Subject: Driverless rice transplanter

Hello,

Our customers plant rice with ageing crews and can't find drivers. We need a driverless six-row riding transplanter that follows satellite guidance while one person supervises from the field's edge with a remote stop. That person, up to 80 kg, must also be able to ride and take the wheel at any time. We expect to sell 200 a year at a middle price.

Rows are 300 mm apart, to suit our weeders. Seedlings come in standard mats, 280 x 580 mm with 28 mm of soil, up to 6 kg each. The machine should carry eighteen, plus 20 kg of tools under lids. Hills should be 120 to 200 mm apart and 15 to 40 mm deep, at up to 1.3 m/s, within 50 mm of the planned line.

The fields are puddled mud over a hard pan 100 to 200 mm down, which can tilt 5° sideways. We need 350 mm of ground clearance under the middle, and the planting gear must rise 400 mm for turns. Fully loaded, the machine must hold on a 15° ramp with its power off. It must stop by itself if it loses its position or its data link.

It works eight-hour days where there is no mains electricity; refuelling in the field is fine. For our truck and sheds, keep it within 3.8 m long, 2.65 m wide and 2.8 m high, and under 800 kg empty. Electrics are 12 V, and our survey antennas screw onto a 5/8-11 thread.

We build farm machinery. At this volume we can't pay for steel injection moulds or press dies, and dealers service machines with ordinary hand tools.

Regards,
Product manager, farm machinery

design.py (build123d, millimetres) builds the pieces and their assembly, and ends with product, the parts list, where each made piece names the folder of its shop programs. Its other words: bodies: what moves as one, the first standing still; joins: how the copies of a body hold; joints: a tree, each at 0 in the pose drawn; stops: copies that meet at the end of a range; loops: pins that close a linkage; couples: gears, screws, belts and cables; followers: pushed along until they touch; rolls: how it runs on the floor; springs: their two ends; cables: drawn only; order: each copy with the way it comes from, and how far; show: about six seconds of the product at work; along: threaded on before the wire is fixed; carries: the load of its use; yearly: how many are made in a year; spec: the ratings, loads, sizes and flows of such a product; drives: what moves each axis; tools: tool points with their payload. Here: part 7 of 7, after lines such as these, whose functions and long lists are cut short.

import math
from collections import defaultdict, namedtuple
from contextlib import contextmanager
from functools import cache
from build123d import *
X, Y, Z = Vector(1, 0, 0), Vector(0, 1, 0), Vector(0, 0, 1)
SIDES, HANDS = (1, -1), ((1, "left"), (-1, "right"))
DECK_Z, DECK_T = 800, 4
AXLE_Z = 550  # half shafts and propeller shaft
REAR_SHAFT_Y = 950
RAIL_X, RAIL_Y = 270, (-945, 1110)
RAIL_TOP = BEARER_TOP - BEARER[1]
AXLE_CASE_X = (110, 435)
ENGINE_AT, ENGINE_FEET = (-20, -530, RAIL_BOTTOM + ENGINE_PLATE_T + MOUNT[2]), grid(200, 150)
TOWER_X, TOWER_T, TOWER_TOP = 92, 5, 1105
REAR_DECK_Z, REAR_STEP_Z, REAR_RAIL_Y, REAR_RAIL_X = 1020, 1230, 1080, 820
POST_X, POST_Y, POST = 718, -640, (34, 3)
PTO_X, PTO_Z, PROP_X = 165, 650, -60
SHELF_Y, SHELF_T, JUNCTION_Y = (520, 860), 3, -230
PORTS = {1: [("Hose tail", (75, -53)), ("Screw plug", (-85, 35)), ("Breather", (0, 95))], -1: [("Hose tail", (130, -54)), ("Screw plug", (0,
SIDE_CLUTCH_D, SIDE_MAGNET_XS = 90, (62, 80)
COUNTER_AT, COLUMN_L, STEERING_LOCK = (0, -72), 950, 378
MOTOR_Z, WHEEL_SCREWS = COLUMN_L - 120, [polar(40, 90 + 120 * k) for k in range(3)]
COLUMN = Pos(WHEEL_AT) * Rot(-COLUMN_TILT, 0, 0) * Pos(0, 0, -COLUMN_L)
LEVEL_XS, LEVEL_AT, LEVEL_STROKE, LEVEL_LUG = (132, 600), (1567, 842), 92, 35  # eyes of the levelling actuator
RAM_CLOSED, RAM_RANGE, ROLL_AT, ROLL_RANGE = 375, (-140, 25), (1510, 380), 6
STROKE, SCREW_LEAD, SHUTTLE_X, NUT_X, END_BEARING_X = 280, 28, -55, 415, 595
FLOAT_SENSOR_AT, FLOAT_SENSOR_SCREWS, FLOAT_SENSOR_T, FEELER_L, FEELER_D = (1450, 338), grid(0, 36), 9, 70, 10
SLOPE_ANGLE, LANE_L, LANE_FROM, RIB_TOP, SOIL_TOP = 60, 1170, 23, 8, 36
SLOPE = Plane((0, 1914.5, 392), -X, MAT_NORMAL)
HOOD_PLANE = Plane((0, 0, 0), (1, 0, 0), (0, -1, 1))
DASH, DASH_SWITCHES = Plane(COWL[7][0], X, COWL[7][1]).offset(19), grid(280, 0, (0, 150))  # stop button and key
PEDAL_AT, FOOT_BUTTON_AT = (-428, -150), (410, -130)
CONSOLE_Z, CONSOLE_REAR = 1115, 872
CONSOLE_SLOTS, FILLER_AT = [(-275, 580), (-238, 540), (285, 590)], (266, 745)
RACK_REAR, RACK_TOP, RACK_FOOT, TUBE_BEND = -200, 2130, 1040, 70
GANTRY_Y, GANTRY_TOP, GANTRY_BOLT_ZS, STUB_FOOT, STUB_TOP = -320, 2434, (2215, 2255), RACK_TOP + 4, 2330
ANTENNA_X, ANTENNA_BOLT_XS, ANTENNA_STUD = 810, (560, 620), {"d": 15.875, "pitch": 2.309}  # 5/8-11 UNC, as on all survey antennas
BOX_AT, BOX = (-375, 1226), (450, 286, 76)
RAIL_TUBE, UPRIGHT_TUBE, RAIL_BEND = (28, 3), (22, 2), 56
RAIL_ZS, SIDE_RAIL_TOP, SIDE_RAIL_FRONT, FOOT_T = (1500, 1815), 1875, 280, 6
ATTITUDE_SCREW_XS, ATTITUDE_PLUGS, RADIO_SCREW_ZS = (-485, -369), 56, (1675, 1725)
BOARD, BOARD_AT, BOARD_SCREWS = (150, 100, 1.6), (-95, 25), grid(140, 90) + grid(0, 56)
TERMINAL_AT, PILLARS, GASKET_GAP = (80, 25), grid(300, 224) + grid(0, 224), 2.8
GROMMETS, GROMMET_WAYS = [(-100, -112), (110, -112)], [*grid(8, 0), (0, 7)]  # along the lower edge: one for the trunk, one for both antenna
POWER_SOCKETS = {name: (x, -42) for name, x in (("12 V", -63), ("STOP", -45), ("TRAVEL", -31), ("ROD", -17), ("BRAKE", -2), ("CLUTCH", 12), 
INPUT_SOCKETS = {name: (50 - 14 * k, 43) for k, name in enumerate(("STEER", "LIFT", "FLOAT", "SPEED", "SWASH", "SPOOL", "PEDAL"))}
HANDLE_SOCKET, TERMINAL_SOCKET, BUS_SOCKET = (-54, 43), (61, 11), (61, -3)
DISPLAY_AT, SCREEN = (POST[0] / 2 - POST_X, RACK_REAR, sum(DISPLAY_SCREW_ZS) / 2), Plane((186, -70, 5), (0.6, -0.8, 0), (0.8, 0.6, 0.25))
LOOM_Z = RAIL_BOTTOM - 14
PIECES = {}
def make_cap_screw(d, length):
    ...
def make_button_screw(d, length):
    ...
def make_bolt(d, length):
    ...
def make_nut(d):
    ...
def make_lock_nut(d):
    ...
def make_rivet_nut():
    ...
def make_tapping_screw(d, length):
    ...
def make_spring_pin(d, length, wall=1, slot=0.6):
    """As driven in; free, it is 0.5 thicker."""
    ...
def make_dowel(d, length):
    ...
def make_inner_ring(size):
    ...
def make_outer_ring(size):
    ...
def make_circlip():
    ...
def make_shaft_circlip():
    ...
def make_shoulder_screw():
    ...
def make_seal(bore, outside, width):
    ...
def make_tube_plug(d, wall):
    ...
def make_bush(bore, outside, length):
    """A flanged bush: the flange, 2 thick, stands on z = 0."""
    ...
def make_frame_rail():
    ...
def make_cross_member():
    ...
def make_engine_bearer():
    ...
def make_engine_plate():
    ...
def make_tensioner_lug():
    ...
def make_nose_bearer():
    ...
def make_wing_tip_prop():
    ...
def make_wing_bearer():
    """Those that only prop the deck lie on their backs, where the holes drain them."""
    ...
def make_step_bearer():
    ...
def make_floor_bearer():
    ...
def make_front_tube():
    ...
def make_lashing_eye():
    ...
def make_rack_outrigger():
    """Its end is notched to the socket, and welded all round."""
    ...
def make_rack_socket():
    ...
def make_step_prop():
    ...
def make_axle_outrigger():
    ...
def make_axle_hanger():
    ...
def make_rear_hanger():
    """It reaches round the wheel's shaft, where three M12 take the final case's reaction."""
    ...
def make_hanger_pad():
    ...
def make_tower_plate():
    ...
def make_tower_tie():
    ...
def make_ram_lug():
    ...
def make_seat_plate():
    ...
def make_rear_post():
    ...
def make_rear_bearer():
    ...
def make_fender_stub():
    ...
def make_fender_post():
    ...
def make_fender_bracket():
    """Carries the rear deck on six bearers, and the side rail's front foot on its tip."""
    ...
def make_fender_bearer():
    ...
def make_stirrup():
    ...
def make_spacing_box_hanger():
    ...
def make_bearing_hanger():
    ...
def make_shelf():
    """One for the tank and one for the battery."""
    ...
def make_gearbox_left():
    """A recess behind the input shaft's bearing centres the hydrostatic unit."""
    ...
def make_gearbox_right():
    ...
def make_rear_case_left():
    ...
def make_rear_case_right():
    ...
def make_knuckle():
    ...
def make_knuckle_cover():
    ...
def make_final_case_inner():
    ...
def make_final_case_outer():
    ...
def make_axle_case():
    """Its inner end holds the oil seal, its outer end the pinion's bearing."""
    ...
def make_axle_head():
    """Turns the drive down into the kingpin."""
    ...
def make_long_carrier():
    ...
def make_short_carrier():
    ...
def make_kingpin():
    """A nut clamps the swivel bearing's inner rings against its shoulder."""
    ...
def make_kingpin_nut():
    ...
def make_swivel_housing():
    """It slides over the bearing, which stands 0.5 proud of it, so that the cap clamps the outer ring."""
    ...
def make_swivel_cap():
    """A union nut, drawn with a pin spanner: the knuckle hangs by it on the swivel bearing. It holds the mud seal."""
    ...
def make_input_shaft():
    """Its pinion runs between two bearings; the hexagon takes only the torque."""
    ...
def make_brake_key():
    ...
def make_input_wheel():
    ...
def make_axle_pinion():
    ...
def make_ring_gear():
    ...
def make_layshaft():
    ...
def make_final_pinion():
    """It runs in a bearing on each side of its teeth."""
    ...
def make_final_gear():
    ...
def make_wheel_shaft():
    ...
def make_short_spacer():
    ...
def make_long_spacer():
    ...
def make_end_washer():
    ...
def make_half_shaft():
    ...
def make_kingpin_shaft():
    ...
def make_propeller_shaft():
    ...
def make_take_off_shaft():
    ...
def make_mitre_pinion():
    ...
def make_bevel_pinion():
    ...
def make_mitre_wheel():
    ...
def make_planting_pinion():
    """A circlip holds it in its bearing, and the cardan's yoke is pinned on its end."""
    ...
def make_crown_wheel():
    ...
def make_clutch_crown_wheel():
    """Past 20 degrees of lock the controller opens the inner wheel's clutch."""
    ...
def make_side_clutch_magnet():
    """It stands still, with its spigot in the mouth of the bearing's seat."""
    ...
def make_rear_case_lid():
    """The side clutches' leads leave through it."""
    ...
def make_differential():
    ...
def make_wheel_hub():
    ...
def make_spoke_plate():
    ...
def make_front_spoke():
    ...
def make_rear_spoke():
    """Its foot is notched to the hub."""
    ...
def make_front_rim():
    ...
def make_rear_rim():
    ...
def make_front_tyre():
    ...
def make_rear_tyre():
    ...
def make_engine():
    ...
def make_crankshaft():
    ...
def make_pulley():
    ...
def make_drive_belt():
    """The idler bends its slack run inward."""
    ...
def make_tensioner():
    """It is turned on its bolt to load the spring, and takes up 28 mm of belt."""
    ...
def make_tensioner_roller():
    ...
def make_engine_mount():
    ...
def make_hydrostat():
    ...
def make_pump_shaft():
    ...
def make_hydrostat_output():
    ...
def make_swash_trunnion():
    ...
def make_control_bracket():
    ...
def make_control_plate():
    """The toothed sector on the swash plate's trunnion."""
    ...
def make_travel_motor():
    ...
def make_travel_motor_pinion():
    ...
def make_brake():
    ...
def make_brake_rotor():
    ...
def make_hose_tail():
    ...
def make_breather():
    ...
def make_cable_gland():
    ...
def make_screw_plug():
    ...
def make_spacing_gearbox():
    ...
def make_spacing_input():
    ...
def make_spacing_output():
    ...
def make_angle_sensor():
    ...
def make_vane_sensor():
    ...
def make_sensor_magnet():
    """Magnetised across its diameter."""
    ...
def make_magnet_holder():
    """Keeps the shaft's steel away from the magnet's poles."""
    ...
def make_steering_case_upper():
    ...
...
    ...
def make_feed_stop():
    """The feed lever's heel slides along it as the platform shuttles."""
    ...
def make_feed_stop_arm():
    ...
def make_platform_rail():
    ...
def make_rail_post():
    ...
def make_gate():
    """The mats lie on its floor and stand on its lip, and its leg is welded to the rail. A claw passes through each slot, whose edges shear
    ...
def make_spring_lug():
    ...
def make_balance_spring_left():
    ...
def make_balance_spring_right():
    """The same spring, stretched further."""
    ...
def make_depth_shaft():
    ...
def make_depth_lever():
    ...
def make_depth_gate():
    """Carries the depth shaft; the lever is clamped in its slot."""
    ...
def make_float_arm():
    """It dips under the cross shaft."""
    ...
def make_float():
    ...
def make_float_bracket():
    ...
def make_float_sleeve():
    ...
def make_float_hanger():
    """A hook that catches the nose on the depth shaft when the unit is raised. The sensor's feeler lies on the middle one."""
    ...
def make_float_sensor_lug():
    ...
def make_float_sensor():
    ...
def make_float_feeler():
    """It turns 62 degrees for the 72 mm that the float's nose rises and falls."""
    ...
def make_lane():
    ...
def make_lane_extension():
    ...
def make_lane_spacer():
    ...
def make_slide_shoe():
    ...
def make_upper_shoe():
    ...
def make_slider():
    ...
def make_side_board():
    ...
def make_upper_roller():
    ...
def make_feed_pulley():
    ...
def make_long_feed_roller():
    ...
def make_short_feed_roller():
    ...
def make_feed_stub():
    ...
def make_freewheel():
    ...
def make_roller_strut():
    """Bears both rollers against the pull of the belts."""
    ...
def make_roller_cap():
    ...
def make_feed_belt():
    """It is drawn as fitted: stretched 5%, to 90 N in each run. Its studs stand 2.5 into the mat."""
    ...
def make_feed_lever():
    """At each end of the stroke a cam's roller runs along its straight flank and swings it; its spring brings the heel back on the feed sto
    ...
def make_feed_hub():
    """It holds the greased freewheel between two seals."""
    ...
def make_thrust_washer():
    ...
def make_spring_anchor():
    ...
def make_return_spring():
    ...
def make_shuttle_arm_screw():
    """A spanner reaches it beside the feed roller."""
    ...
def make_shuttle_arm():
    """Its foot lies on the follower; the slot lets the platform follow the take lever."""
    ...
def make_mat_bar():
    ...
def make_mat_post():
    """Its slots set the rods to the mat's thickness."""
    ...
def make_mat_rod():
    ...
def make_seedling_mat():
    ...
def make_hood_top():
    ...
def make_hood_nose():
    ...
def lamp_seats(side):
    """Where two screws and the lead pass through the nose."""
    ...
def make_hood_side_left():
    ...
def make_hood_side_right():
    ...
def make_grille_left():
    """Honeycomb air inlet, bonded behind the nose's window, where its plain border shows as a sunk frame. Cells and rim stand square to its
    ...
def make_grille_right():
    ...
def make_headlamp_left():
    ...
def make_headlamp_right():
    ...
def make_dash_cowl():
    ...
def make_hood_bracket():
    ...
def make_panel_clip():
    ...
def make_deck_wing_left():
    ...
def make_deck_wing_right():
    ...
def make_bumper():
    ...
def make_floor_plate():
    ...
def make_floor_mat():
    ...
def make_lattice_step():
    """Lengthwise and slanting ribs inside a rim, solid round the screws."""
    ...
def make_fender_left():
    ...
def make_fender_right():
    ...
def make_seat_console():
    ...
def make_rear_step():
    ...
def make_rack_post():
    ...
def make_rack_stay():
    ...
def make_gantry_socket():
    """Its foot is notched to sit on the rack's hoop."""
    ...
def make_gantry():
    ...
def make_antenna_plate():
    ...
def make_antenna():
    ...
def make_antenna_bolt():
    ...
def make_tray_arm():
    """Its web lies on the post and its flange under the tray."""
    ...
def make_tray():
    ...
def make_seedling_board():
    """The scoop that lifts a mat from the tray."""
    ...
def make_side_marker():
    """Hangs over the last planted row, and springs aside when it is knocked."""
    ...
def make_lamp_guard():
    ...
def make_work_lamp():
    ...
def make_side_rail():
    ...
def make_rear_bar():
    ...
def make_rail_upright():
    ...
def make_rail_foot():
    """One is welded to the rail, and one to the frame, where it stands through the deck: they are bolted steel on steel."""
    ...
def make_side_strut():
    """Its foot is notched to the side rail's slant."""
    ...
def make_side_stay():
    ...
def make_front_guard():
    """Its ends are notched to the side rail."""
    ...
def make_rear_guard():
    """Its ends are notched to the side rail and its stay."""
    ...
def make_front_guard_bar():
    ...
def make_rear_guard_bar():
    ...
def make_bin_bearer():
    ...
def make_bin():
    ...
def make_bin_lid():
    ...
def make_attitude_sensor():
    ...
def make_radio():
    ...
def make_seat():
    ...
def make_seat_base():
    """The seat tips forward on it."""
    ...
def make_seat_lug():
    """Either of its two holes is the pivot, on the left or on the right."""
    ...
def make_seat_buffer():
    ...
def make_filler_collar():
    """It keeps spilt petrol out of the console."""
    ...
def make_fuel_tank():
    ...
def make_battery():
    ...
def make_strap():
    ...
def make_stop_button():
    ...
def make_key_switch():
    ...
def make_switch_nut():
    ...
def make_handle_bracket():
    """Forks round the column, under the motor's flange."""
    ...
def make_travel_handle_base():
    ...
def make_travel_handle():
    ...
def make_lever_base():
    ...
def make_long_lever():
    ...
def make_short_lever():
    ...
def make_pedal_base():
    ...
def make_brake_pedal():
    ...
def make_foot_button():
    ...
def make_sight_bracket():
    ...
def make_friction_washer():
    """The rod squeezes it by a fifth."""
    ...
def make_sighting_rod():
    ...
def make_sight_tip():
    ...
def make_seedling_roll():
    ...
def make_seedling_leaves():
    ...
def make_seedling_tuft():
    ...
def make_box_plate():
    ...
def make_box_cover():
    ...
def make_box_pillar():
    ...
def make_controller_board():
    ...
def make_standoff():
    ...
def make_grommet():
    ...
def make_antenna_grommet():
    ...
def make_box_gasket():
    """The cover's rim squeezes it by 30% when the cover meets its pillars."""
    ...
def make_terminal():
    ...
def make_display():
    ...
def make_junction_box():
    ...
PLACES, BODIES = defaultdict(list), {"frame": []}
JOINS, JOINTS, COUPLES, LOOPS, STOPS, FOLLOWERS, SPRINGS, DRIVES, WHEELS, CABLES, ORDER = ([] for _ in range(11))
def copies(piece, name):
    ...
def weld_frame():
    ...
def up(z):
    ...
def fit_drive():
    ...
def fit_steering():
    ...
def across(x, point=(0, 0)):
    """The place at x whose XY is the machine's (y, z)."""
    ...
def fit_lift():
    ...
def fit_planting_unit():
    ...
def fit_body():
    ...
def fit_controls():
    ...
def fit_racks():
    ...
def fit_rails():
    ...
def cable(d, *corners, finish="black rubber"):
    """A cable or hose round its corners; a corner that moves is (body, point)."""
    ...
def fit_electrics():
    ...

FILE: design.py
def lay_cables():
    box = across(POST[0] / 2 - POST_X, BOX_AT)
    inside = lambda x, y, z: (box * Pos(x, y, z)).position
    pin = lambda spot, z=10 + BOARD[2]: inside(BOARD_AT[0] + spot[0], BOARD_AT[1] + spot[1], z)
    column = lambda x, y, z: (COLUMN * Pos(x, y, z)).position
    port = lambda s, k, out: Vector(s * (AXLE_CASE_X[0] + out), *PORTS[s][k][1]) + Z * AXLE_Z
    wall, lid = 28 - RAIL_X, RAIL_TOP + 64

    def loom(k, y):
        """The way of the k-th lead from the junction box, back under the frame, eleven to a layer."""
        layer, lane = divmod(k, 11)
        x, start, z = wall + 22 + 7 * lane, JUNCTION_Y + 75 - 8 * k, LOOM_Z - 8 * layer
        return (wall, start, lid - 20), (x, start, lid - 20), (x, start, z), (x, y, z)

    # Guidance
    for s in SIDES:
        x, y = s * (ANTENNA_X - 55), GANTRY_Y + 25 + 4 * s
        over = [(x, GANTRY_Y, 2370), (x - 10, y, 2340), (POST_X - 50, y, GANTRY_TOP - 8), (40 - POST_X, y, GANTRY_TOP - 8)] if s > 0 else [(x, GANTRY_Y, 2340), (x + 10, y, 2290)]
        cable(5, (x, GANTRY_Y, GANTRY_TOP + 29), *over, (-POST_X + 12 * s, y, 2280), (-POST_X + 24 * s, y, 2180), (-POST_X + 24 * s, y, 2090), (-POST_X, RACK_REAR - 35 + 4 * s, 2030), (-POST_X, RACK_REAR - 35 + 4 * s, 1440),
              *[inside(GROMMETS[1][0] + 4 * s + dx, GROMMETS[1][1] + dy, z) for dx, dy, z in ((30, -28, -20), (0, -28, -24), (0, 0, -24), (0, 0, 56))],
              *[inside(TERMINAL_AT[0] + 30 * s, TERMINAL_AT[1] + y, z) for y, z in ((100, 56), (100, 21), (62, 21))])
    cable(6, inside(TERMINAL_AT[0] - 30, TERMINAL_AT[1] - 62, 21), inside(TERMINAL_AT[0] - 30, -65, 21), inside(5, -65, 50), inside(5, 21, 50), pin(TERMINAL_SOCKET, 50), pin(TERMINAL_SOCKET))
    way_out = GROMMETS[1][0], GROMMETS[1][1] + GROMMET_WAYS[2][1]
    cable(5, inside(TERMINAL_AT[0] + 30, TERMINAL_AT[1] - 62, 21), inside(*way_out, 21), inside(*way_out, -20), (-POST_X, RACK_REAR - 48, 1250), (-POST_X, RACK_REAR - 48, 1500),
          *[SCREEN.from_local_coords((0, y, -18)) + DISPLAY_AT for y in (-115, -50)])
    fan = inside(GROMMETS[0][0], -25, 58)
    for d, spots in ((4, POWER_SOCKETS.values()), (2.5, [*INPUT_SOCKETS.values(), HANDLE_SOCKET, BUS_SOCKET])):
        for spot in spots:
            cable(d, pin(spot), pin(spot, 52), fan)
    cable(14, fan, inside(*GROMMETS[0], 58), inside(*GROMMETS[0], -52), (-753, -475, 672), (-330, -475, 672), (-325, -260, 715), (-325, -260, 800), (-RAIL_X - 28, -260, 800))
    # Dash and lamps
    for k, spot in enumerate(DASH_SWITCHES):
        cable(8, (-RAIL_X, JUNCTION_Y + 20 * k, lid), (-RAIL_X, JUNCTION_Y + 20 * k, 1000), *[DASH.from_local_coords((*spot, z)) for z in (-130, -40)])
    cable(8, (-RAIL_X, JUNCTION_Y + 40, lid), (-RAIL_X, JUNCTION_Y + 40, 950), column(-27, -6, 520), column(-27, -6, MOTOR_Z - 45), column(-20, -60, MOTOR_Z - 30), column(-20, -60, MOTOR_Z))
    cable(5, (-RAIL_X, JUNCTION_Y + 60, lid), (-RAIL_X, JUNCTION_Y + 60, 950), column(-25, 10, 520), column(-25, 10, MOTOR_Z - 35), column(-162, 10, MOTOR_Z - 35))
    for s in SIDES:
        seat, x = HOOD_PLANE.location * lamp_seats(s)[2].location, 12 * s - RAIL_X
        cable(5, (x, JUNCTION_Y - 85, 815), (x, -800, 815), (s * 225, -800, 870), *[(seat * up(z)).position for z in (-45, 0)])
        cable(5, (x, JUNCTION_Y - 85, 780), (x, -340, 780), (-225, -345, 780), (-225, -345, 632), (-225, -480 + 6 * s, 632), (s * 305, -480 + 6 * s, 632), (s * 305, -590, 675), (s * 817, -590, 675), (s * 817, -590, 985), (s * 817, POST_Y + 20, 985))
    # Under the frame
    plug = lambda s: [((sum(ATTITUDE_SCREW_XS) + s * ATTITUDE_PLUGS) / 2, REAR_RAIL_Y + y, RAIL_ZS[1] + RAIL_TUBE[0] / 2 + 12) for y in (40, 75)]
    cable(5, *loom(0, 1120), (-235, 1120, 1100), (-400, 1145, 1180), (-440, 1110, 1560), *plug(-1)[::-1])
    cable(5, *plug(1), (-385, 1110, 1560), (-350, 1145, 1172), (700, 1140, 1172), (760, 1140, 1560), (760, 1116, 1650))
    cable(5, *loom(2, 1115), (-206, 1115, 792), (-175, 1090, 792))
    cable(6, *loom(3, 570), (-199, 575, 720), (-199, 582, 745), (-244, 582, 758), (-300, 570, 800), (-300, 570, 1045), (-215, 620, 1045), (-215, 620, 1012))
    cable(5, *loom(4, 875), (-100, 885, 720), (135, 885, 740), (150, 980, 850), (TOWER_X + TOWER_T + 28, 980, 850))
    cable(5, *loom(5, 1030), (-120, 1060, 690), ("lift", (-105, 1150, 705)), ("lift", (-105, 1400, 570)), ("hitch", (-125, 1440, 470)), ("levelling", (-125, 1440, 340)), *[("levelling", (x, FLOAT_SENSOR_AT[0] - dy, FLOAT_SENSOR_AT[1])) for x, dy in ((-100, 50), (-42, 50), (-42, 13))])
    cable(7, *loom(11, 1030), (110, 1060, 690), ("lift", (115, 1150, 705)), ("lift", (115, 1400, 570)), *[("hitch", p) for p in ((175, 1440, 560), (175, LEVEL_AT[0] - 5, 660), (175, LEVEL_AT[0] - 5, LEVEL_AT[1] - 63))])
    cable(5, *loom(12, 700), (-PROP_X, 760, 640), (-PROP_X, 780, AXLE_Z), (-PROP_X, REAR_SHAFT_Y - 62, AXLE_Z), (sum(SIDE_MAGNET_XS) / 2, REAR_SHAFT_Y - SIDE_CLUTCH_D / 2, AXLE_Z))
    cable(5, *loom(13, 640), (-45, 660, LOOM_Z), (-45, 680, 860), ("ram barrel", (-45, 775, 935)), ("ram barrel", (-11, 775, 935)))
    cable(5, *loom(6, 445), (-20, 445, LOOM_Z), (62, 445, 660))
    cable(5, *loom(7, 330), (10, 322, 696), (40, 322, 696))
    cable(5, *loom(8, 30), (-155, 76, 671))
    cable(5, *loom(9, -130), (-100, -120, 700), (170, -120, 700), (170, 60, 600), (170, 130, 550), (138, 130, 550))
    cable(5, (wall, JUNCTION_Y - 30, lid - 20), (-150, JUNCTION_Y - 30, lid - 20), column(*COUNTER_AT, 130), column(*COUNTER_AT, 74))
    cable(10, (wall, JUNCTION_Y - 60, lid - 20), (-150, JUNCTION_Y - 60, lid - 20), (-150, -340, 840), (-150, -385, 840))
    cable(4, (-RAIL_X - 28, PEDAL_AT[1], 780), (*PEDAL_AT, 775), (*PEDAL_AT, DECK_Z + 3))
    cable(4, (wall, JUNCTION_Y + 80, 775), (-100, -100, 775), (180, -100, 775), (200, -100, 640), (FOOT_BUTTON_AT[0], -130, 690), (*FOOT_BUTTON_AT, DECK_Z + 3))
    cable(5, *loom(10, -60), port(-1, 2, 60), port(-1, 2, 0))
    # Push-pull cables of the levers: the engine's governor, lock valve, lowering throttle, hill spacing
    cable(5, column(-162, -10, MOTOR_Z - 35), column(-22, -18, MOTOR_Z - 40), column(-22, -18, 560), (-40, -400, 1035), (-40, ENGINE_AT[1] + 60, 1035))
    lock, throttle, spacing = [(x, y - 80, CONSOLE_Z - DECK_T - 42) for x, y in CONSOLE_SLOTS]
    cable(7, lock, (*lock[:2], 880), (-130, 560, 875), (-55, 560, 875), ("ram barrel", (-55, 779, 925)), ("ram barrel", (-11, 779, 925)))
    cable(7, throttle, (*throttle[:2], 850), (-275, 520, 795), (-275, 830, 795), (-245, 900, 795), (-207, 900, 795))
    cable(7, spacing, (*spacing[:2], 900), (PTO_X, 440, 830), (PTO_X, 440, PTO_Z + 78))
    # Starter lead and earth strap
    cable(10, (-215, 620, 1012), (-215, 620, 1070), (-165, 572, 1070), (-165, 578, 860), (-35, 584, 860), (-35, 584, 665), (-25, 490, 665), (-25, 450, 745), (-70, -100, 752), (-100, -260, 752), (-165, -330, 815), (-165, -387, 815))
    cable(10, (-215, 760, 1012), (-215, 760, 1070), (-RAIL_X, 845, 1070), (-RAIL_X, 845, RAIL_TOP))
    # Oil and fuel
    cable(20, port(1, 0, 12), port(1, 0, 95), (160, 230, 500), (160, 230, 593))
    cable(13, (160, 263, 660), (160, 300, 650), (0, 290, 660), (0, 230, 735), (0, -100, 730), column(0, 46, 155))
    cable(13, column(0, 46, 135), (-20, -90, 715), (-60, 60, 725), (-60, 440, 725), (-60, 490, 660), (-60, 885, 665), (-70, 885, 735), (-120, 885, 750), (-120, 886, 880), (-159, 886, 880), (-159, 886, 826))
    cable(13, (-159, 914, 826), (-159, 914, 930), (-130, 800, 870), (0, 780, 860), (0, 780, 919))
    cable(20, (-191, 886, 826), (-191, 886, 905), (-114, 920, 905), (-114, 920, 650), (-114, 400, 650), (-200, 260, 500), port(-1, 0, 100), port(-1, 0, 12))
    cable(8, (135, 640, 994), (135, 640, 1040), (135, 570, 1040), (130, 575, 860), (60, 584, 860), (60, 584, 665), (20, 490, 665), (20, 450, 745), (60, -250, 750), (60, -270, 1050), (20, -430, 1050), (20, -470, 1050))


weld_frame()
fit_drive()
fit_steering()
fit_lift()
fit_planting_unit()
fit_body()
fit_controls()
fit_racks()
fit_rails()
fit_electrics()
lay_cables()


PLANTING_RUN = 9600


def pose(seconds, engine, ram=0, steering=0, valve=0, speed=0, roll=0):
    return {"move": {"engine": engine, "ram": ram, "steering": steering, "valve": valve, "speed control": speed, "leveller": roll}, "seconds": seconds}


def plain(value):
    """Vectors and tuples as lists of rounded numbers."""
    if isinstance(value, dict):
        return {key: plain(item) for key, item in value.items()}
    return [plain(item) for item in value] if isinstance(value, (list, tuple, Vector)) else round(value, 7) if isinstance(value, float) else value


if __name__ == "__main__":
    assembly = Compound(children=[
        *copies(make_frame_rail(), "Frame rail"),  # Frame rail
        *copies(make_cross_member(), "Cross member"),  # Cross member
        *copies(make_engine_bearer(), "Engine bearer"),  # Engine bearer
        *copies(make_engine_plate(), "Engine plate"),  # Engine plate
        *copies(make_tensioner_lug(), "Tensioner lug"),  # Tensioner lug
        *copies(make_front_tube(), "Front tube"),  # Front tube
        *copies(make_nose_bearer(), "Nose bearer"),  # Nose bearer
        *copies(make_floor_bearer(), "Floor bearer"),  # Floor bearer
        *copies(make_tower_plate(), "Tower plate"),  # Tower plate
        *copies(make_tower_tie(), "Tower tie"),  # Tower tie
        *copies(make_ram_lug(), "Ram lug"),  # Ram lug
        *copies(make_seat_plate(), "Seat plate"),  # Seat plate
        *copies(make_lashing_eye(), "Lashing eye"),  # Lashing eye
        *copies(make_axle_outrigger(), "Axle outrigger"),  # Axle outrigger
        *copies(make_axle_hanger(), "Axle hanger"),  # Axle hanger
        *copies(make_rear_hanger(), "Rear hanger"),  # Rear hanger
        *copies(make_hanger_pad(), "Hanger pad"),  # Hanger pad
        *copies(make_rack_outrigger(), "Rack outrigger"),  # Rack outrigger
        *copies(make_rack_socket(), "Rack socket"),  # Rack socket
        *copies(make_step_prop(), "Step prop"),  # Step prop
        *copies(make_wing_bearer(), "Wing bearer"),  # Wing bearer
        *copies(make_wing_tip_prop(), "Wing tip prop"),  # Wing tip prop
        *copies(make_step_bearer(), "Step bearer"),  # Step bearer
        *copies(make_stirrup(), "Stirrup"),  # Stirrup
        *copies(make_shelf(), "Shelf"),  # Shelf
        *copies(make_rear_bearer(), "Rear bearer"),  # Rear bearer
        *copies(make_rear_post(), "Rear post"),  # Rear post
        *copies(make_fender_bracket(), "Fender bracket"),  # Fender bracket
        *copies(make_fender_stub(), "Fender stub"),  # Fender stub
        *copies(make_fender_post(), "Fender post"),  # Fender post
        *copies(make_fender_bearer(), "Fender bearer"),  # Fender bearer
        *copies(make_steering_bracket(), "Steering bracket"),  # Steering bracket
        *copies(make_steering_rib(), "Steering rib"),  # Steering rib
        *copies(make_valve_plate(), "Valve plate"),  # Valve plate
        *copies(make_spacing_box_hanger(), "Spacing box hanger"),  # Spacing box hanger
        *copies(make_bearing_hanger(), "Bearing hanger"),  # Bearing hanger
        *copies(make_rivet_nut(), "Rivet nut"),  # Rivet nut
        *copies(make_gearbox_right(), "Gearbox right"),  # Gearbox right
        *copies(make_differential(), "Differential"),  # Differential
        *copies(make_inner_ring("6206"), "Inner ring 6206"),  # Inner ring 6206
        *copies(make_outer_ring("6206"), "Outer ring 6206"),  # Outer ring 6206
        *copies(make_layshaft(), "Layshaft"),  # Layshaft
        *copies(make_inner_ring("6204"), "Inner ring 6204"),  # Inner ring 6204
        *copies(make_outer_ring("6204"), "Outer ring 6204"),  # Outer ring 6204
        *copies(make_input_shaft(), "Input shaft"),  # Input shaft
        *copies(make_sensor_magnet(), "Sensor magnet"),  # Sensor magnet
        *copies(make_magnet_holder(), "Magnet holder"),  # Magnet holder
        *copies(make_mitre_wheel(), "Mitre wheel"),  # Mitre wheel
        *copies(make_ring_gear(), "Ring gear"),  # Ring gear
        *copies(make_cap_screw(8, 30), "Cap screw M8x30"),  # Cap screw M8x30
        *copies(make_axle_pinion(), "Axle pinion"),  # Axle pinion
        *copies(make_input_wheel(), "Input wheel"),  # Input wheel
        *copies(make_gearbox_left(), "Gearbox left"),  # Gearbox left
        *copies(make_dowel(4, 20), "Dowel 4x20"),  # Dowel 4x20
        *copies(make_cap_screw(6, 20), "Cap screw M6x20"),  # Cap screw M6x20
        *copies(make_angle_sensor(), "Angle sensor"),  # Angle sensor
        *copies(make_seal(20, 35, 7), "Seal 20x35x7"),  # Seal 20x35x7
        *copies(make_brake_key(), "Brake key"),  # Brake key
        *copies(make_brake(), "Brake"),  # Brake
        *copies(make_brake_rotor(), "Brake rotor"),  # Brake rotor
        *copies(make_cap_screw(6, 65), "Cap screw M6x65"),  # Cap screw M6x65
        *copies(make_long_carrier(), "Long carrier"),  # Long carrier
        *copies(make_mitre_pinion(), "Mitre pinion"),  # Mitre pinion
        *copies(make_inner_ring("3205"), "Inner ring 3205"),  # Inner ring 3205
        *copies(make_outer_ring("3205"), "Outer ring 3205"),  # Outer ring 3205
        *copies(make_circlip(), "Circlip"),  # Circlip
        *copies(make_seal(25, 40, 7), "Seal 25x40x7"),  # Seal 25x40x7
        *copies(make_cap_screw(8, 25), "Cap screw M8x25"),  # Cap screw M8x25
        *copies(make_half_shaft(), "Half shaft"),  # Half shaft
        *copies(make_axle_case(), "Axle case"),  # Axle case
        *copies(make_axle_head(), "Axle head"),  # Axle head
        *copies(make_kingpin(), "Kingpin"),  # Kingpin
        *copies(make_lock_plate(), "Lock plate"),  # Lock plate
        *copies(make_swivel_cap(), "Swivel cap"),  # Swivel cap
        *copies(make_seal(40, 55, 8), "Seal 40x55x8"),  # Seal 40x55x8
        *copies(make_swivel_housing(), "Swivel housing"),  # Swivel housing
        *copies(make_inner_ring("DAC3562"), "Inner ring DAC3562"),  # Inner ring DAC3562
        *copies(make_outer_ring("DAC3562"), "Outer ring DAC3562"),  # Outer ring DAC3562
        *copies(make_kingpin_nut(), "Kingpin nut"),  # Kingpin nut
        *copies(make_knuckle(), "Knuckle"),  # Knuckle
        *copies(make_wheel_shaft(), "Wheel shaft"),  # Wheel shaft
        *copies(make_crown_wheel(), "Crown wheel"),  # Crown wheel
        *copies(make_seal(30, 52, 8), "Seal 30x52x8"),  # Seal 30x52x8
        *copies(make_knuckle_cover(), "Knuckle cover"),  # Knuckle cover
        *copies(make_bevel_pinion(), "Bevel pinion"),  # Bevel pinion
        *copies(make_steering_arm(), "Steering arm"),  # Steering arm
        *copies(make_lock_lug(), "Lock lug"),  # Lock lug
        *copies(make_cap_screw(8, 35), "Cap screw M8x35"),  # Cap screw M8x35
        *copies(make_kingpin_shaft(), "Kingpin shaft"),  # Kingpin shaft
        *copies(make_hydrostat(), "Hydrostat"),  # Hydrostat
        *copies(make_pump_shaft(), "Pump shaft"),  # Pump shaft
        *copies(make_hydrostat_output(), "Hydrostat output"),  # Hydrostat output
        *copies(make_swash_trunnion(), "Swash trunnion"),  # Swash trunnion
        *copies(make_pulley(), "Pulley"),  # Pulley
        *copies(make_control_bracket(), "Control bracket"),  # Control bracket
        *copies(make_travel_motor(), "Travel motor"),  # Travel motor
        *copies(make_travel_motor_pinion(), "Travel motor pinion"),  # Travel motor pinion
        *copies(make_control_plate(), "Control plate"),  # Control plate
        *copies(make_end_washer(), "End washer"),  # End washer
        *copies(make_bolt(10, 20), "Bolt M10x20"),  # Bolt M10x20
        *copies(make_hose_tail(), "Hose tail"),  # Hose tail
        *copies(make_screw_plug(), "Screw plug"),  # Screw plug

        *copies(make_breather(), "Breather"),  # Breather
        *copies(make_cable_gland(), "Cable gland"),  # Cable gland
        *copies(make_take_off_shaft(), "Take off shaft"),  # Take off shaft
        *copies(make_spacing_gearbox(), "Spacing gearbox"),  # Spacing gearbox
        *copies(make_spacing_input(), "Spacing input"),  # Spacing input
        *copies(make_spacing_output(), "Spacing output"),  # Spacing output
        *copies(make_propeller_shaft(), "Propeller shaft"),  # Propeller shaft
        *copies(make_rear_case_right(), "Rear case right"),  # Rear case right
        *copies(make_clutch_crown_wheel(), "Clutch crown wheel"),  # Clutch crown wheel
        *copies(make_side_clutch_magnet(), "Side clutch magnet"),  # Side clutch magnet
        *copies(make_rear_case_left(), "Rear case left"),  # Rear case left
        *copies(make_rear_case_lid(), "Rear case lid"),  # Rear case lid
        *copies(make_short_carrier(), "Short carrier"),  # Short carrier
        *copies(make_final_pinion(), "Final pinion"),  # Final pinion
        *copies(make_spring_pin(5, 28), "Spring pin 5x28"),  # Spring pin 5x28
        *copies(make_final_case_inner(), "Final case inner"),  # Final case inner
        *copies(make_short_spacer(), "Short spacer"),  # Short spacer
        *copies(make_final_gear(), "Final gear"),  # Final gear
        *copies(make_long_spacer(), "Long spacer"),  # Long spacer
        *copies(make_final_case_outer(), "Final case outer"),  # Final case outer
        *copies(make_bolt(12, 40), "Bolt M12x40"),  # Bolt M12x40
        *copies(make_wheel_hub(), "Wheel hub"),  # Wheel hub
        *copies(make_front_spoke(), "Front spoke"),  # Front spoke
        *copies(make_spoke_plate(), "Spoke plate"),  # Spoke plate
        *copies(make_front_rim(), "Front rim"),  # Front rim
        *copies(make_front_tyre(), "Front tyre"),  # Front tyre
        *copies(make_rear_spoke(), "Rear spoke"),  # Rear spoke
        *copies(make_rear_rim(), "Rear rim"),  # Rear rim
        *copies(make_rear_tyre(), "Rear tyre"),  # Rear tyre
        *copies(make_engine_mount(), "Engine mount"),  # Engine mount
        *copies(make_tensioner(), "Tensioner"),  # Tensioner
        *copies(make_tensioner_roller(), "Tensioner roller"),  # Tensioner roller
        *copies(make_engine(), "Engine"),  # Engine
        *copies(make_crankshaft(), "Crankshaft"),  # Crankshaft
        *copies(make_bolt(10, 40), "Bolt M10x40"),  # Bolt M10x40
        *copies(make_drive_belt(), "Drive belt"),  # Drive belt
        *copies(make_steering_case_lower(), "Steering case lower"),  # Steering case lower
        *copies(make_pitman_shaft(), "Pitman shaft"),  # Pitman shaft
        *copies(make_countershaft(), "Countershaft"),  # Countershaft
        *copies(make_pitman_gear(), "Pitman gear"),  # Pitman gear
        *copies(make_pitman(), "Pitman"),  # Pitman
        *copies(make_counter_pinion(), "Counter pinion"),  # Counter pinion
        *copies(make_counter_wheel(), "Counter wheel"),  # Counter wheel
        *copies(make_steering_case_upper(), "Steering case upper"),  # Steering case upper
        *copies(make_booster(), "Booster"),  # Booster
        *copies(make_booster_shaft(), "Booster shaft"),  # Booster shaft
        *copies(make_steering_pinion(), "Steering pinion"),  # Steering pinion
        *copies(make_column_tube(), "Column tube"),  # Column tube
        *copies(make_column_flange(), "Column flange"),  # Column flange
        *copies(make_cap_screw(6, 16), "Cap screw M6x16"),  # Cap screw M6x16
        *copies(make_steering_shaft(), "Steering shaft"),  # Steering shaft
        *copies(make_tie_rod(), "Tie rod"),  # Tie rod
        *copies(make_nut(12), "Nut M12"),  # Nut M12
        *copies(make_rod_end(), "Rod end"),  # Rod end
        *copies(make_rod_end_ball(), "Rod end ball"),  # Rod end ball
        *copies(make_ram_barrel(), "Ram barrel"),  # Ram barrel
        *copies(make_ram_rod(), "Ram rod"),  # Ram rod
        *copies(make_pivot_tube(), "Pivot tube"),  # Pivot tube
        *copies(make_bell_crank(), "Bell crank"),  # Bell crank
        *copies(make_lower_link(), "Lower link"),  # Lower link
        *copies(make_lift_vane(), "Lift vane"),  # Lift vane
        *copies(make_bush(20, 25, 20), "Bush 20x25x20"),  # Bush 20x25x20
        *copies(make_link_pin(), "Link pin"),  # Link pin
        *copies(make_top_link(), "Top link"),  # Top link
        *copies(make_ram_pin(), "Ram pin"),  # Ram pin
        *copies(make_vane_sensor(), "Vane sensor"),  # Vane sensor
        *copies(make_lift_valve(), "Lift valve"),  # Lift valve
        *copies(make_valve_spool(), "Valve spool"),  # Valve spool
        *copies(make_valve_actuator(), "Valve actuator"),  # Valve actuator
        *copies(make_valve_actuator_rod(), "Valve actuator rod"),  # Valve actuator rod
        *copies(make_planting_shaft(), "Planting shaft"),  # Planting shaft
        *copies(make_flange_bearing(), "Flange bearing"),  # Flange bearing
        *copies(make_flange_bearing_ring(), "Flange bearing ring"),  # Flange bearing ring
        *copies(make_lock_nut(8), "Lock nut M8"),  # Lock nut M8
        *copies(make_planting_beam(), "Planting beam"),  # Planting beam
        *copies(make_roll_arm(), "Roll arm"),  # Roll arm
        *copies(make_float_sensor_lug(), "Float sensor lug"),  # Float sensor lug
        *copies(make_roll_lug(), "Roll lug"),  # Roll lug
        *copies(make_case_bracket(), "Case bracket"),  # Case bracket
        *copies(make_screw_bracket(), "Screw bracket"),  # Screw bracket
        *copies(make_gate_arm(), "Gate arm"),  # Gate arm
        *copies(make_rail_post(), "Rail post"),  # Rail post
        *copies(make_leveller_lug(), "Leveller lug"),  # Leveller lug
        *copies(make_platform_rail(), "Platform rail"),  # Platform rail
        *copies(make_planting_box_cover(), "Planting box cover"),  # Planting box cover
        *copies(make_inner_ring("205KRR"), "Inner ring 205KRR"),  # Inner ring 205KRR
        *copies(make_outer_ring("205KRR"), "Outer ring 205KRR"),  # Outer ring 205KRR
        *copies(make_sprocket(), "Sprocket"),  # Sprocket
        *copies(make_short_chain(), "Short chain"),  # Short chain
        *copies(make_sprocket_spacer(), "Sprocket spacer"),  # Sprocket spacer
        *copies(make_planting_box(), "Planting box"),  # Planting box
        *copies(make_chain_case_right(), "Chain case right"),  # Chain case right
        *copies(make_long_chain(), "Long chain"),  # Long chain
        *copies(make_dowel(4, 32), "Dowel 4x32"),  # Dowel 4x32
        *copies(make_chain_tensioner(), "Chain tensioner"),  # Chain tensioner
        *copies(make_chain_case_left(), "Chain case left"),  # Chain case left
        *copies(make_cross_shaft(), "Cross shaft"),  # Cross shaft
        *copies(make_rotary_shaft(), "Rotary shaft"),  # Rotary shaft
        *copies(make_rotary_sleeve(), "Rotary sleeve"),  # Rotary sleeve
        *copies(make_rotary_sprocket(), "Rotary sprocket"),  # Rotary sprocket
        *copies(make_planting_pinion(), "Planting pinion"),  # Planting pinion
        *copies(make_shaft_circlip(), "Shaft circlip"),  # Shaft circlip
        *copies(make_sun_plate(), "Sun plate"),  # Sun plate
        *copies(make_rotary_case_inner(), "Rotary case inner"),  # Rotary case inner
        *copies(make_sun_gear(), "Sun gear"),  # Sun gear
        *copies(make_inner_ring("6007"), "Inner ring 6007"),  # Inner ring 6007
        *copies(make_outer_ring("6007"), "Outer ring 6007"),  # Outer ring 6007
        *copies(make_rotary_case_outer(), "Rotary case outer"),  # Rotary case outer
        *copies(make_dowel(12, 32), "Dowel 12x32"),  # Dowel 12x32
        *copies(make_idler_gear(), "Idler gear"),  # Idler gear
        *copies(make_planet_gear(), "Planet gear"),  # Planet gear
        *copies(make_arm_shaft(), "Arm shaft"),  # Arm shaft
        *copies(make_inner_ring("3003"), "Inner ring 3003"),  # Inner ring 3003
        *copies(make_outer_ring("3003"), "Outer ring 3003"),  # Outer ring 3003
        *copies(make_crank_pin(), "Crank pin"),  # Crank pin
        *copies(make_cap_screw(5, 16), "Cap screw M5x16"),  # Cap screw M5x16
        *copies(make_arm_seal(), "Arm seal"),  # Arm seal
        *copies(make_ejector_cam(), "Ejector cam"),  # Ejector cam
        *copies(make_cap_screw(4, 20), "Cap screw M4x20"),  # Cap screw M4x20
        *copies(make_planting_arm_left(), "Planting arm left"),  # Planting arm left
        *copies(make_rod_bush(), "Rod bush"),  # Rod bush
        *copies(make_seal(8, 14, 4), "Seal 8x14x4"),  # Seal 8x14x4
        *copies(make_cam_follower(), "Cam follower"),  # Cam follower
        *copies(make_ejector_spring(), "Ejector spring"),  # Ejector spring
        *copies(make_push_rod(), "Push rod"),  # Push rod
        *copies(make_ejector_buffer(), "Ejector buffer"),  # Ejector buffer
        *copies(make_push_fork(), "Push fork"),  # Push fork
        *copies(make_button_screw(5, 8), "Button screw M5x8"),  # Button screw M5x8
        *copies(make_arm_lid(), "Arm lid"),  # Arm lid
        *copies(make_claw(), "Claw"),  # Claw
        *copies(make_planting_arm_right(), "Planting arm right"),  # Planting arm right
        *copies(make_feed_camshaft(), "Feed camshaft"),  # Feed camshaft
        *copies(make_feed_cam(), "Feed cam"),  # Feed cam
        *copies(make_track_roller(), "Track roller"),  # Track roller
        *copies(make_shuttle_follower(), "Shuttle follower"),  # Shuttle follower
        *copies(make_shuttle_screw(), "Shuttle screw"),  # Shuttle screw
        *copies(make_depth_shaft(), "Depth shaft"),  # Depth shaft
        *copies(make_float_arm(), "Float arm"),  # Float arm
        *copies(make_depth_lever(), "Depth lever"),  # Depth lever
        *copies(make_depth_gate(), "Depth gate"),  # Depth gate
        *copies(make_lock_nut(10), "Lock nut M10"),  # Lock nut M10
        *copies(make_float(), "Float"),  # Float
        *copies(make_float_bracket(), "Float bracket"),  # Float bracket
        *copies(make_button_screw(6, 16), "Button screw M6x16"),  # Button screw M6x16
        *copies(make_float_sleeve(), "Float sleeve"),  # Float sleeve
        *copies(make_bolt(10, 120), "Bolt M10x120"),  # Bolt M10x120
        *copies(make_float_hanger(), "Float hanger"),  # Float hanger
        *copies(make_float_sensor(), "Float sensor"),  # Float sensor
        *copies(make_float_feeler(), "Float feeler"),  # Float feeler
        *copies(make_gate(), "Gate"),  # Gate
        *copies(make_rail_slide(), "Rail slide"),  # Rail slide
        *copies(make_take_shaft(), "Take shaft"),  # Take shaft
        *copies(make_shoulder_screw(), "Shoulder screw"),  # Shoulder screw
        *copies(make_take_lever(), "Take lever"),  # Take lever
        *copies(make_hitch_web(), "Hitch web"),  # Hitch web
        *copies(make_hitch_plate(), "Hitch plate"),  # Hitch plate
        *copies(make_leveller(), "Leveller"),  # Leveller
        *copies(make_leveller_rod(), "Leveller rod"),  # Leveller rod
        *copies(make_slider(), "Slider"),  # Slider
        *copies(make_lane(), "Lane"),  # Lane
        *copies(make_lane_spacer(), "Lane spacer"),  # Lane spacer
        *copies(make_lane_extension(), "Lane extension"),  # Lane extension
        *copies(make_tapping_screw(6.3, 19), "Tapping screw 6.3x19"),  # Tapping screw 6.3x19
        *copies(make_side_board(), "Side board"),  # Side board
        *copies(make_slide_shoe(), "Slide shoe"),  # Slide shoe
        *copies(make_upper_shoe(), "Upper shoe"),  # Upper shoe
        *copies(make_shuttle_arm(), "Shuttle arm"),  # Shuttle arm
        *copies(make_shuttle_arm_screw(), "Shuttle arm screw"),  # Shuttle arm screw
        *copies(make_feed_belt(), "Feed belt"),  # Feed belt
        *copies(make_feed_pulley(), "Feed pulley"),  # Feed pulley
        *copies(make_feed_stop(), "Feed stop"),  # Feed stop
        *copies(make_feed_stop_arm(), "Feed stop arm"),  # Feed stop arm
        *copies(make_roller_strut(), "Roller strut"),  # Roller strut
        *copies(make_feed_lever(), "Feed lever"),  # Feed lever
        *copies(make_feed_hub(), "Feed hub"),  # Feed hub
        *copies(make_freewheel(), "Freewheel"),  # Freewheel
        *copies(make_seal(35, 42, 4), "Seal 35x42x4"),  # Seal 35x42x4
        *copies(make_thrust_washer(), "Thrust washer"),  # Thrust washer
        *copies(make_spring_anchor(), "Spring anchor"),  # Spring anchor
        *copies(make_return_spring(), "Return spring"),  # Return spring
        *copies(make_long_feed_roller(), "Long feed roller"),  # Long feed roller
        *copies(make_feed_stub(), "Feed stub"),  # Feed stub
        *copies(make_spring_pin(5, 40), "Spring pin 5x40"),  # Spring pin 5x40
        *copies(make_short_feed_roller(), "Short feed roller"),  # Short feed roller
        *copies(make_upper_roller(), "Upper roller"),  # Upper roller
        *copies(make_roller_cap(), "Roller cap"),  # Roller cap
        *copies(make_spring_lug(), "Spring lug"),  # Spring lug
        *copies(make_seedling_mat(), "Seedling mat"),  # Seedling mat
        *copies(make_mat_bar(), "Mat bar"),  # Mat bar
        *copies(make_mat_post(), "Mat post"),  # Mat post
        *copies(make_mat_rod(), "Mat rod"),  # Mat rod
        *copies(make_balance_spring_left(), "Balance spring left"),  # Balance spring left
        *copies(make_balance_spring_right(), "Balance spring right"),  # Balance spring right
        *copies(make_front_yoke(), "Front yoke"),  # Front yoke
        *copies(make_cardan_cross(), "Cardan cross"),  # Cardan cross
        *copies(make_cardan_tube(), "Cardan tube"),  # Cardan tube
        *copies(make_cardan_bar(), "Cardan bar"),  # Cardan bar
        *copies(make_rear_yoke(), "Rear yoke"),  # Rear yoke
        *copies(make_fuel_tank(), "Fuel tank"),  # Fuel tank
        *copies(make_strap(), "Strap"),  # Strap
        *copies(make_battery(), "Battery"),  # Battery
        *copies(make_junction_box(), "Junction box"),  # Junction box
        *copies(make_floor_plate(), "Floor plate"),  # Floor plate
        *copies(make_floor_mat(), "Floor mat"),  # Floor mat
        *copies(make_bumper(), "Bumper"),  # Bumper
        *copies(make_deck_wing_left(), "Deck wing left"),  # Deck wing left
        *copies(make_hood_bracket(), "Hood bracket"),  # Hood bracket
        *copies(make_lattice_step(), "Lattice step"),  # Lattice step
        *copies(make_button_screw(6, 25), "Button screw M6x25"),  # Button screw M6x25
        *copies(make_fender_left(), "Fender left"),  # Fender left
        *copies(make_deck_wing_right(), "Deck wing right"),  # Deck wing right
        *copies(make_fender_right(), "Fender right"),  # Fender right
        *copies(make_rear_step(), "Rear step"),  # Rear step
        *copies(make_dash_cowl(), "Dash cowl"),  # Dash cowl
        *copies(make_key_switch(), "Key switch"),  # Key switch
        *copies(make_switch_nut(), "Switch nut"),  # Switch nut
        *copies(make_stop_button(), "Stop button"),  # Stop button
        *copies(make_hood_nose(), "Hood nose"),  # Hood nose
        *copies(make_grille_left(), "Grille left"),  # Grille left
        *copies(make_headlamp_left(), "Headlamp left"),  # Headlamp left
        *copies(make_tapping_screw(4.2, 9.5), "Tapping screw 4.2x9.5"),  # Tapping screw 4.2x9.5
        *copies(make_hood_side_left(), "Hood side left"),  # Hood side left
        *copies(make_panel_clip(), "Panel clip"),  # Panel clip
        *copies(make_grille_right(), "Grille right"),  # Grille right
        *copies(make_headlamp_right(), "Headlamp right"),  # Headlamp right
        *copies(make_hood_side_right(), "Hood side right"),  # Hood side right
        *copies(make_hood_top(), "Hood top"),  # Hood top
        *copies(make_steering_motor(), "Steering motor"),  # Steering motor
        *copies(make_steering_rotor(), "Steering rotor"),  # Steering rotor
        *copies(make_steering_wheel(), "Steering wheel"),  # Steering wheel
        *copies(make_handle_bracket(), "Handle bracket"),  # Handle bracket
        *copies(make_travel_handle_base(), "Travel handle base"),  # Travel handle base
        *copies(make_travel_handle(), "Travel handle"),  # Travel handle
        *copies(make_seat_console(), "Seat console"),  # Seat console
        *copies(make_lever_base(), "Lever base"),  # Lever base
        *copies(make_short_lever(), "Short lever"),  # Short lever
        *copies(make_long_lever(), "Long lever"),  # Long lever
        *copies(make_filler_collar(), "Filler collar"),  # Filler collar
        *copies(make_seat_lug(), "Seat lug"),  # Seat lug
        *copies(make_bolt(8, 16), "Bolt M8x16"),  # Bolt M8x16
        *copies(make_seat_buffer(), "Seat buffer"),  # Seat buffer
        *copies(make_seat(), "Seat"),  # Seat
        *copies(make_seat_base(), "Seat base"),  # Seat base
        *copies(make_lock_nut(6), "Lock nut M6"),  # Lock nut M6
        *copies(make_pedal_base(), "Pedal base"),  # Pedal base
        *copies(make_brake_pedal(), "Brake pedal"),  # Brake pedal
        *copies(make_foot_button(), "Foot button"),  # Foot button
        *copies(make_sight_bracket(), "Sight bracket"),  # Sight bracket
        *copies(make_friction_washer(), "Friction washer"),  # Friction washer
        *copies(make_sighting_rod(), "Sighting rod"),  # Sighting rod
        *copies(make_sight_tip(), "Sight tip"),  # Sight tip
        *copies(make_cap_screw(6, 30), "Cap screw M6x30"),  # Cap screw M6x30
        *copies(make_rack_post(), "Rack post"),  # Rack post
        *copies(make_rack_stay(), "Rack stay"),  # Rack stay
        *copies(make_gantry_socket(), "Gantry socket"),  # Gantry socket
        *copies(make_lamp_guard(), "Lamp guard"),  # Lamp guard
        *copies(make_tube_plug(34, 3), "Tube plug 34x3"),  # Tube plug 34x3
        *copies(make_bolt(8, 55), "Bolt M8x55"),  # Bolt M8x55
        *copies(make_work_lamp(), "Work lamp"),  # Work lamp
        *copies(make_tray_arm(), "Tray arm"),  # Tray arm
        *copies(make_button_screw(6, 45), "Button screw M6x45"),  # Button screw M6x45
        *copies(make_tray(), "Tray"),  # Tray
        *copies(make_side_marker(), "Side marker"),  # Side marker
        *copies(make_seedling_leaves(), "Seedling leaves"),  # Seedling leaves
        *copies(make_seedling_roll(), "Seedling roll"),  # Seedling roll
        *copies(make_seedling_board(), "Seedling board"),  # Seedling board
        *copies(make_gantry(), "Gantry"),  # Gantry
        *copies(make_antenna_plate(), "Antenna plate"),  # Antenna plate
        *copies(make_antenna(), "Antenna"),  # Antenna
        *copies(make_antenna_bolt(), "Antenna bolt"),  # Antenna bolt
        *copies(make_side_rail(), "Side rail"),  # Side rail
        *copies(make_rear_bar(), "Rear bar"),  # Rear bar
        *copies(make_rail_upright(), "Rail upright"),  # Rail upright
        *copies(make_rail_foot(), "Rail foot"),  # Rail foot
        *copies(make_side_strut(), "Side strut"),  # Side strut
        *copies(make_side_stay(), "Side stay"),  # Side stay
        *copies(make_front_guard(), "Front guard"),  # Front guard
        *copies(make_rear_guard(), "Rear guard"),  # Rear guard
        *copies(make_front_guard_bar(), "Front guard bar"),  # Front guard bar
        *copies(make_rear_guard_bar(), "Rear guard bar"),  # Rear guard bar
        *copies(make_bin_bearer(), "Bin bearer"),  # Bin bearer
        *copies(make_tube_plug(28, 3), "Tube plug 28x3"),  # Tube plug 28x3
        *copies(make_bin(), "Bin"),  # Bin
        *copies(make_bin_lid(), "Bin lid"),  # Bin lid
        *copies(make_seedling_tuft(), "Seedling tuft"),  # Seedling tuft
        *copies(make_attitude_sensor(), "Attitude sensor"),  # Attitude sensor
        *copies(make_radio(), "Radio"),  # Radio
        *copies(make_box_plate(), "Box plate"),  # Box plate
        *copies(make_standoff(), "Standoff"),  # Standoff
        *copies(make_grommet(), "Grommet"),  # Grommet
        *copies(make_antenna_grommet(), "Antenna grommet"),  # Antenna grommet
        *copies(make_box_gasket(), "Box gasket"),  # Box gasket
        *copies(make_controller_board(), "Controller board"),  # Controller board
        *copies(make_cap_screw(3, 6), "Cap screw M3x6"),  # Cap screw M3x6
        *copies(make_terminal(), "Terminal"),  # Terminal
        *copies(make_box_pillar(), "Box pillar"),  # Box pillar
        *copies(make_box_cover(), "Box cover"),  # Box cover
        *copies(make_display(), "Display"),  # Display
    ])

product = plain({
    "name": "Driverless rice transplanter",
    "yearly": 200,

    "pieces": PIECES,
    "bodies": BODIES,
    "joins": JOINS,
    "joints": JOINTS,
    "stops": STOPS,
    "loops": LOOPS,
    "couples": COUPLES,
    "followers": FOLLOWERS,
    "springs": SPRINGS,
    "drives": DRIVES,
    # Supply: the 12 V 45 Ah battery and the engine's 40 A generator feed the junction box through a 60 A fuse and the key switch.
    #   Logic rail, 12 V 15 A: radio, attitude sensor, and the controller board (J1, own 12 A fuse), which makes 5 V 0.5 A for the sensors and 3.3 V.
    #     The board's J2 (own 3 A fuse) takes 12 V and CAN to the terminal, whose second lead passes both on to the display: 1.7 A.
    #   Drive rail, 12 V 30 A, behind the run relay: steering motor (own CAN driver, 20 A peak), leveller (own CAN driver, 5 A), the ram's holding valve,
    #     the engine's ignition, and the differential lock by its foot switch.
    #   Lamp rail, 12 V 10 A: two headlamps and two work lamps. The starter has its own lead.
    # CAN, 250 kbit/s: display (120 ohms), terminal, J2, the TVS pair D7, J17, trunk, junction box; from there steering motor, leveller (120 ohms) and attitude sensor, which passes it on to the radio with 12 V.
    # Board outputs: H-bridges U3 and U4 (3.6 A peak) for the travel motor and the valve's push rod; Q1 brake, Q2 planting clutch, Q3 run relay, Q4 and Q5 the side clutches.
    # Board inputs: steering, speed, lift and float sensors, both actuators' feedback, travel handle, raise and lower buttons, pedal, and the state of the stop loop.
    # The stop button's first contact lies in the run relay's coil: steering, leveller and engine die, with them oil and planting, and the holding valve shuts the ram.
    # Its second contact (J18) feeds both H-bridges and the brake: travel motor and push rod die, and the brake's springs close.
    # The radio's stop comes over CAN; it, or a loss of CAN or position, does the same through Q1, Q3 and the bridges' inputs.
    # The 14 mm trunk takes all the board's lines but J2 to the junction box, where each device has its own lead.
    "cables": CABLES,
    "order": ORDER,
    "rolls": {"along": -Y, "wheels": WHEELS, "driven_by": "left rear wheel"},
    "tools": [{"on": "Lane-3", "at": SLOPE.from_local_coords((-SHUTTLE_X - 20, LANE_L / 2, 2.5)), "payload_kg": 72}],  # twelve mats
    "carries": [{"on": ["Seat-1"], "newtons": 900}, {"on": ["Floor mat-1"], "newtons": 900}, {"on": [f"Tray-{k}" for k in range(1, 7)], "newtons": 420}],
    "spec": {"grams": 690000, "volts": 12},
    "show": [pose(2.5, PLANTING_RUN) | {"steady": True}, pose(1.5, PLANTING_RUN, RAM_RANGE[0], valve=-8, speed=-18), pose(0.8, PLANTING_RUN, RAM_RANGE[0], STEERING_LOCK, speed=-18, roll=25),
             pose(1.2, PLANTING_RUN, RAM_RANGE[0], -STEERING_LOCK, speed=-18, roll=-25), pose(1.5, PLANTING_RUN, valve=8)],
})
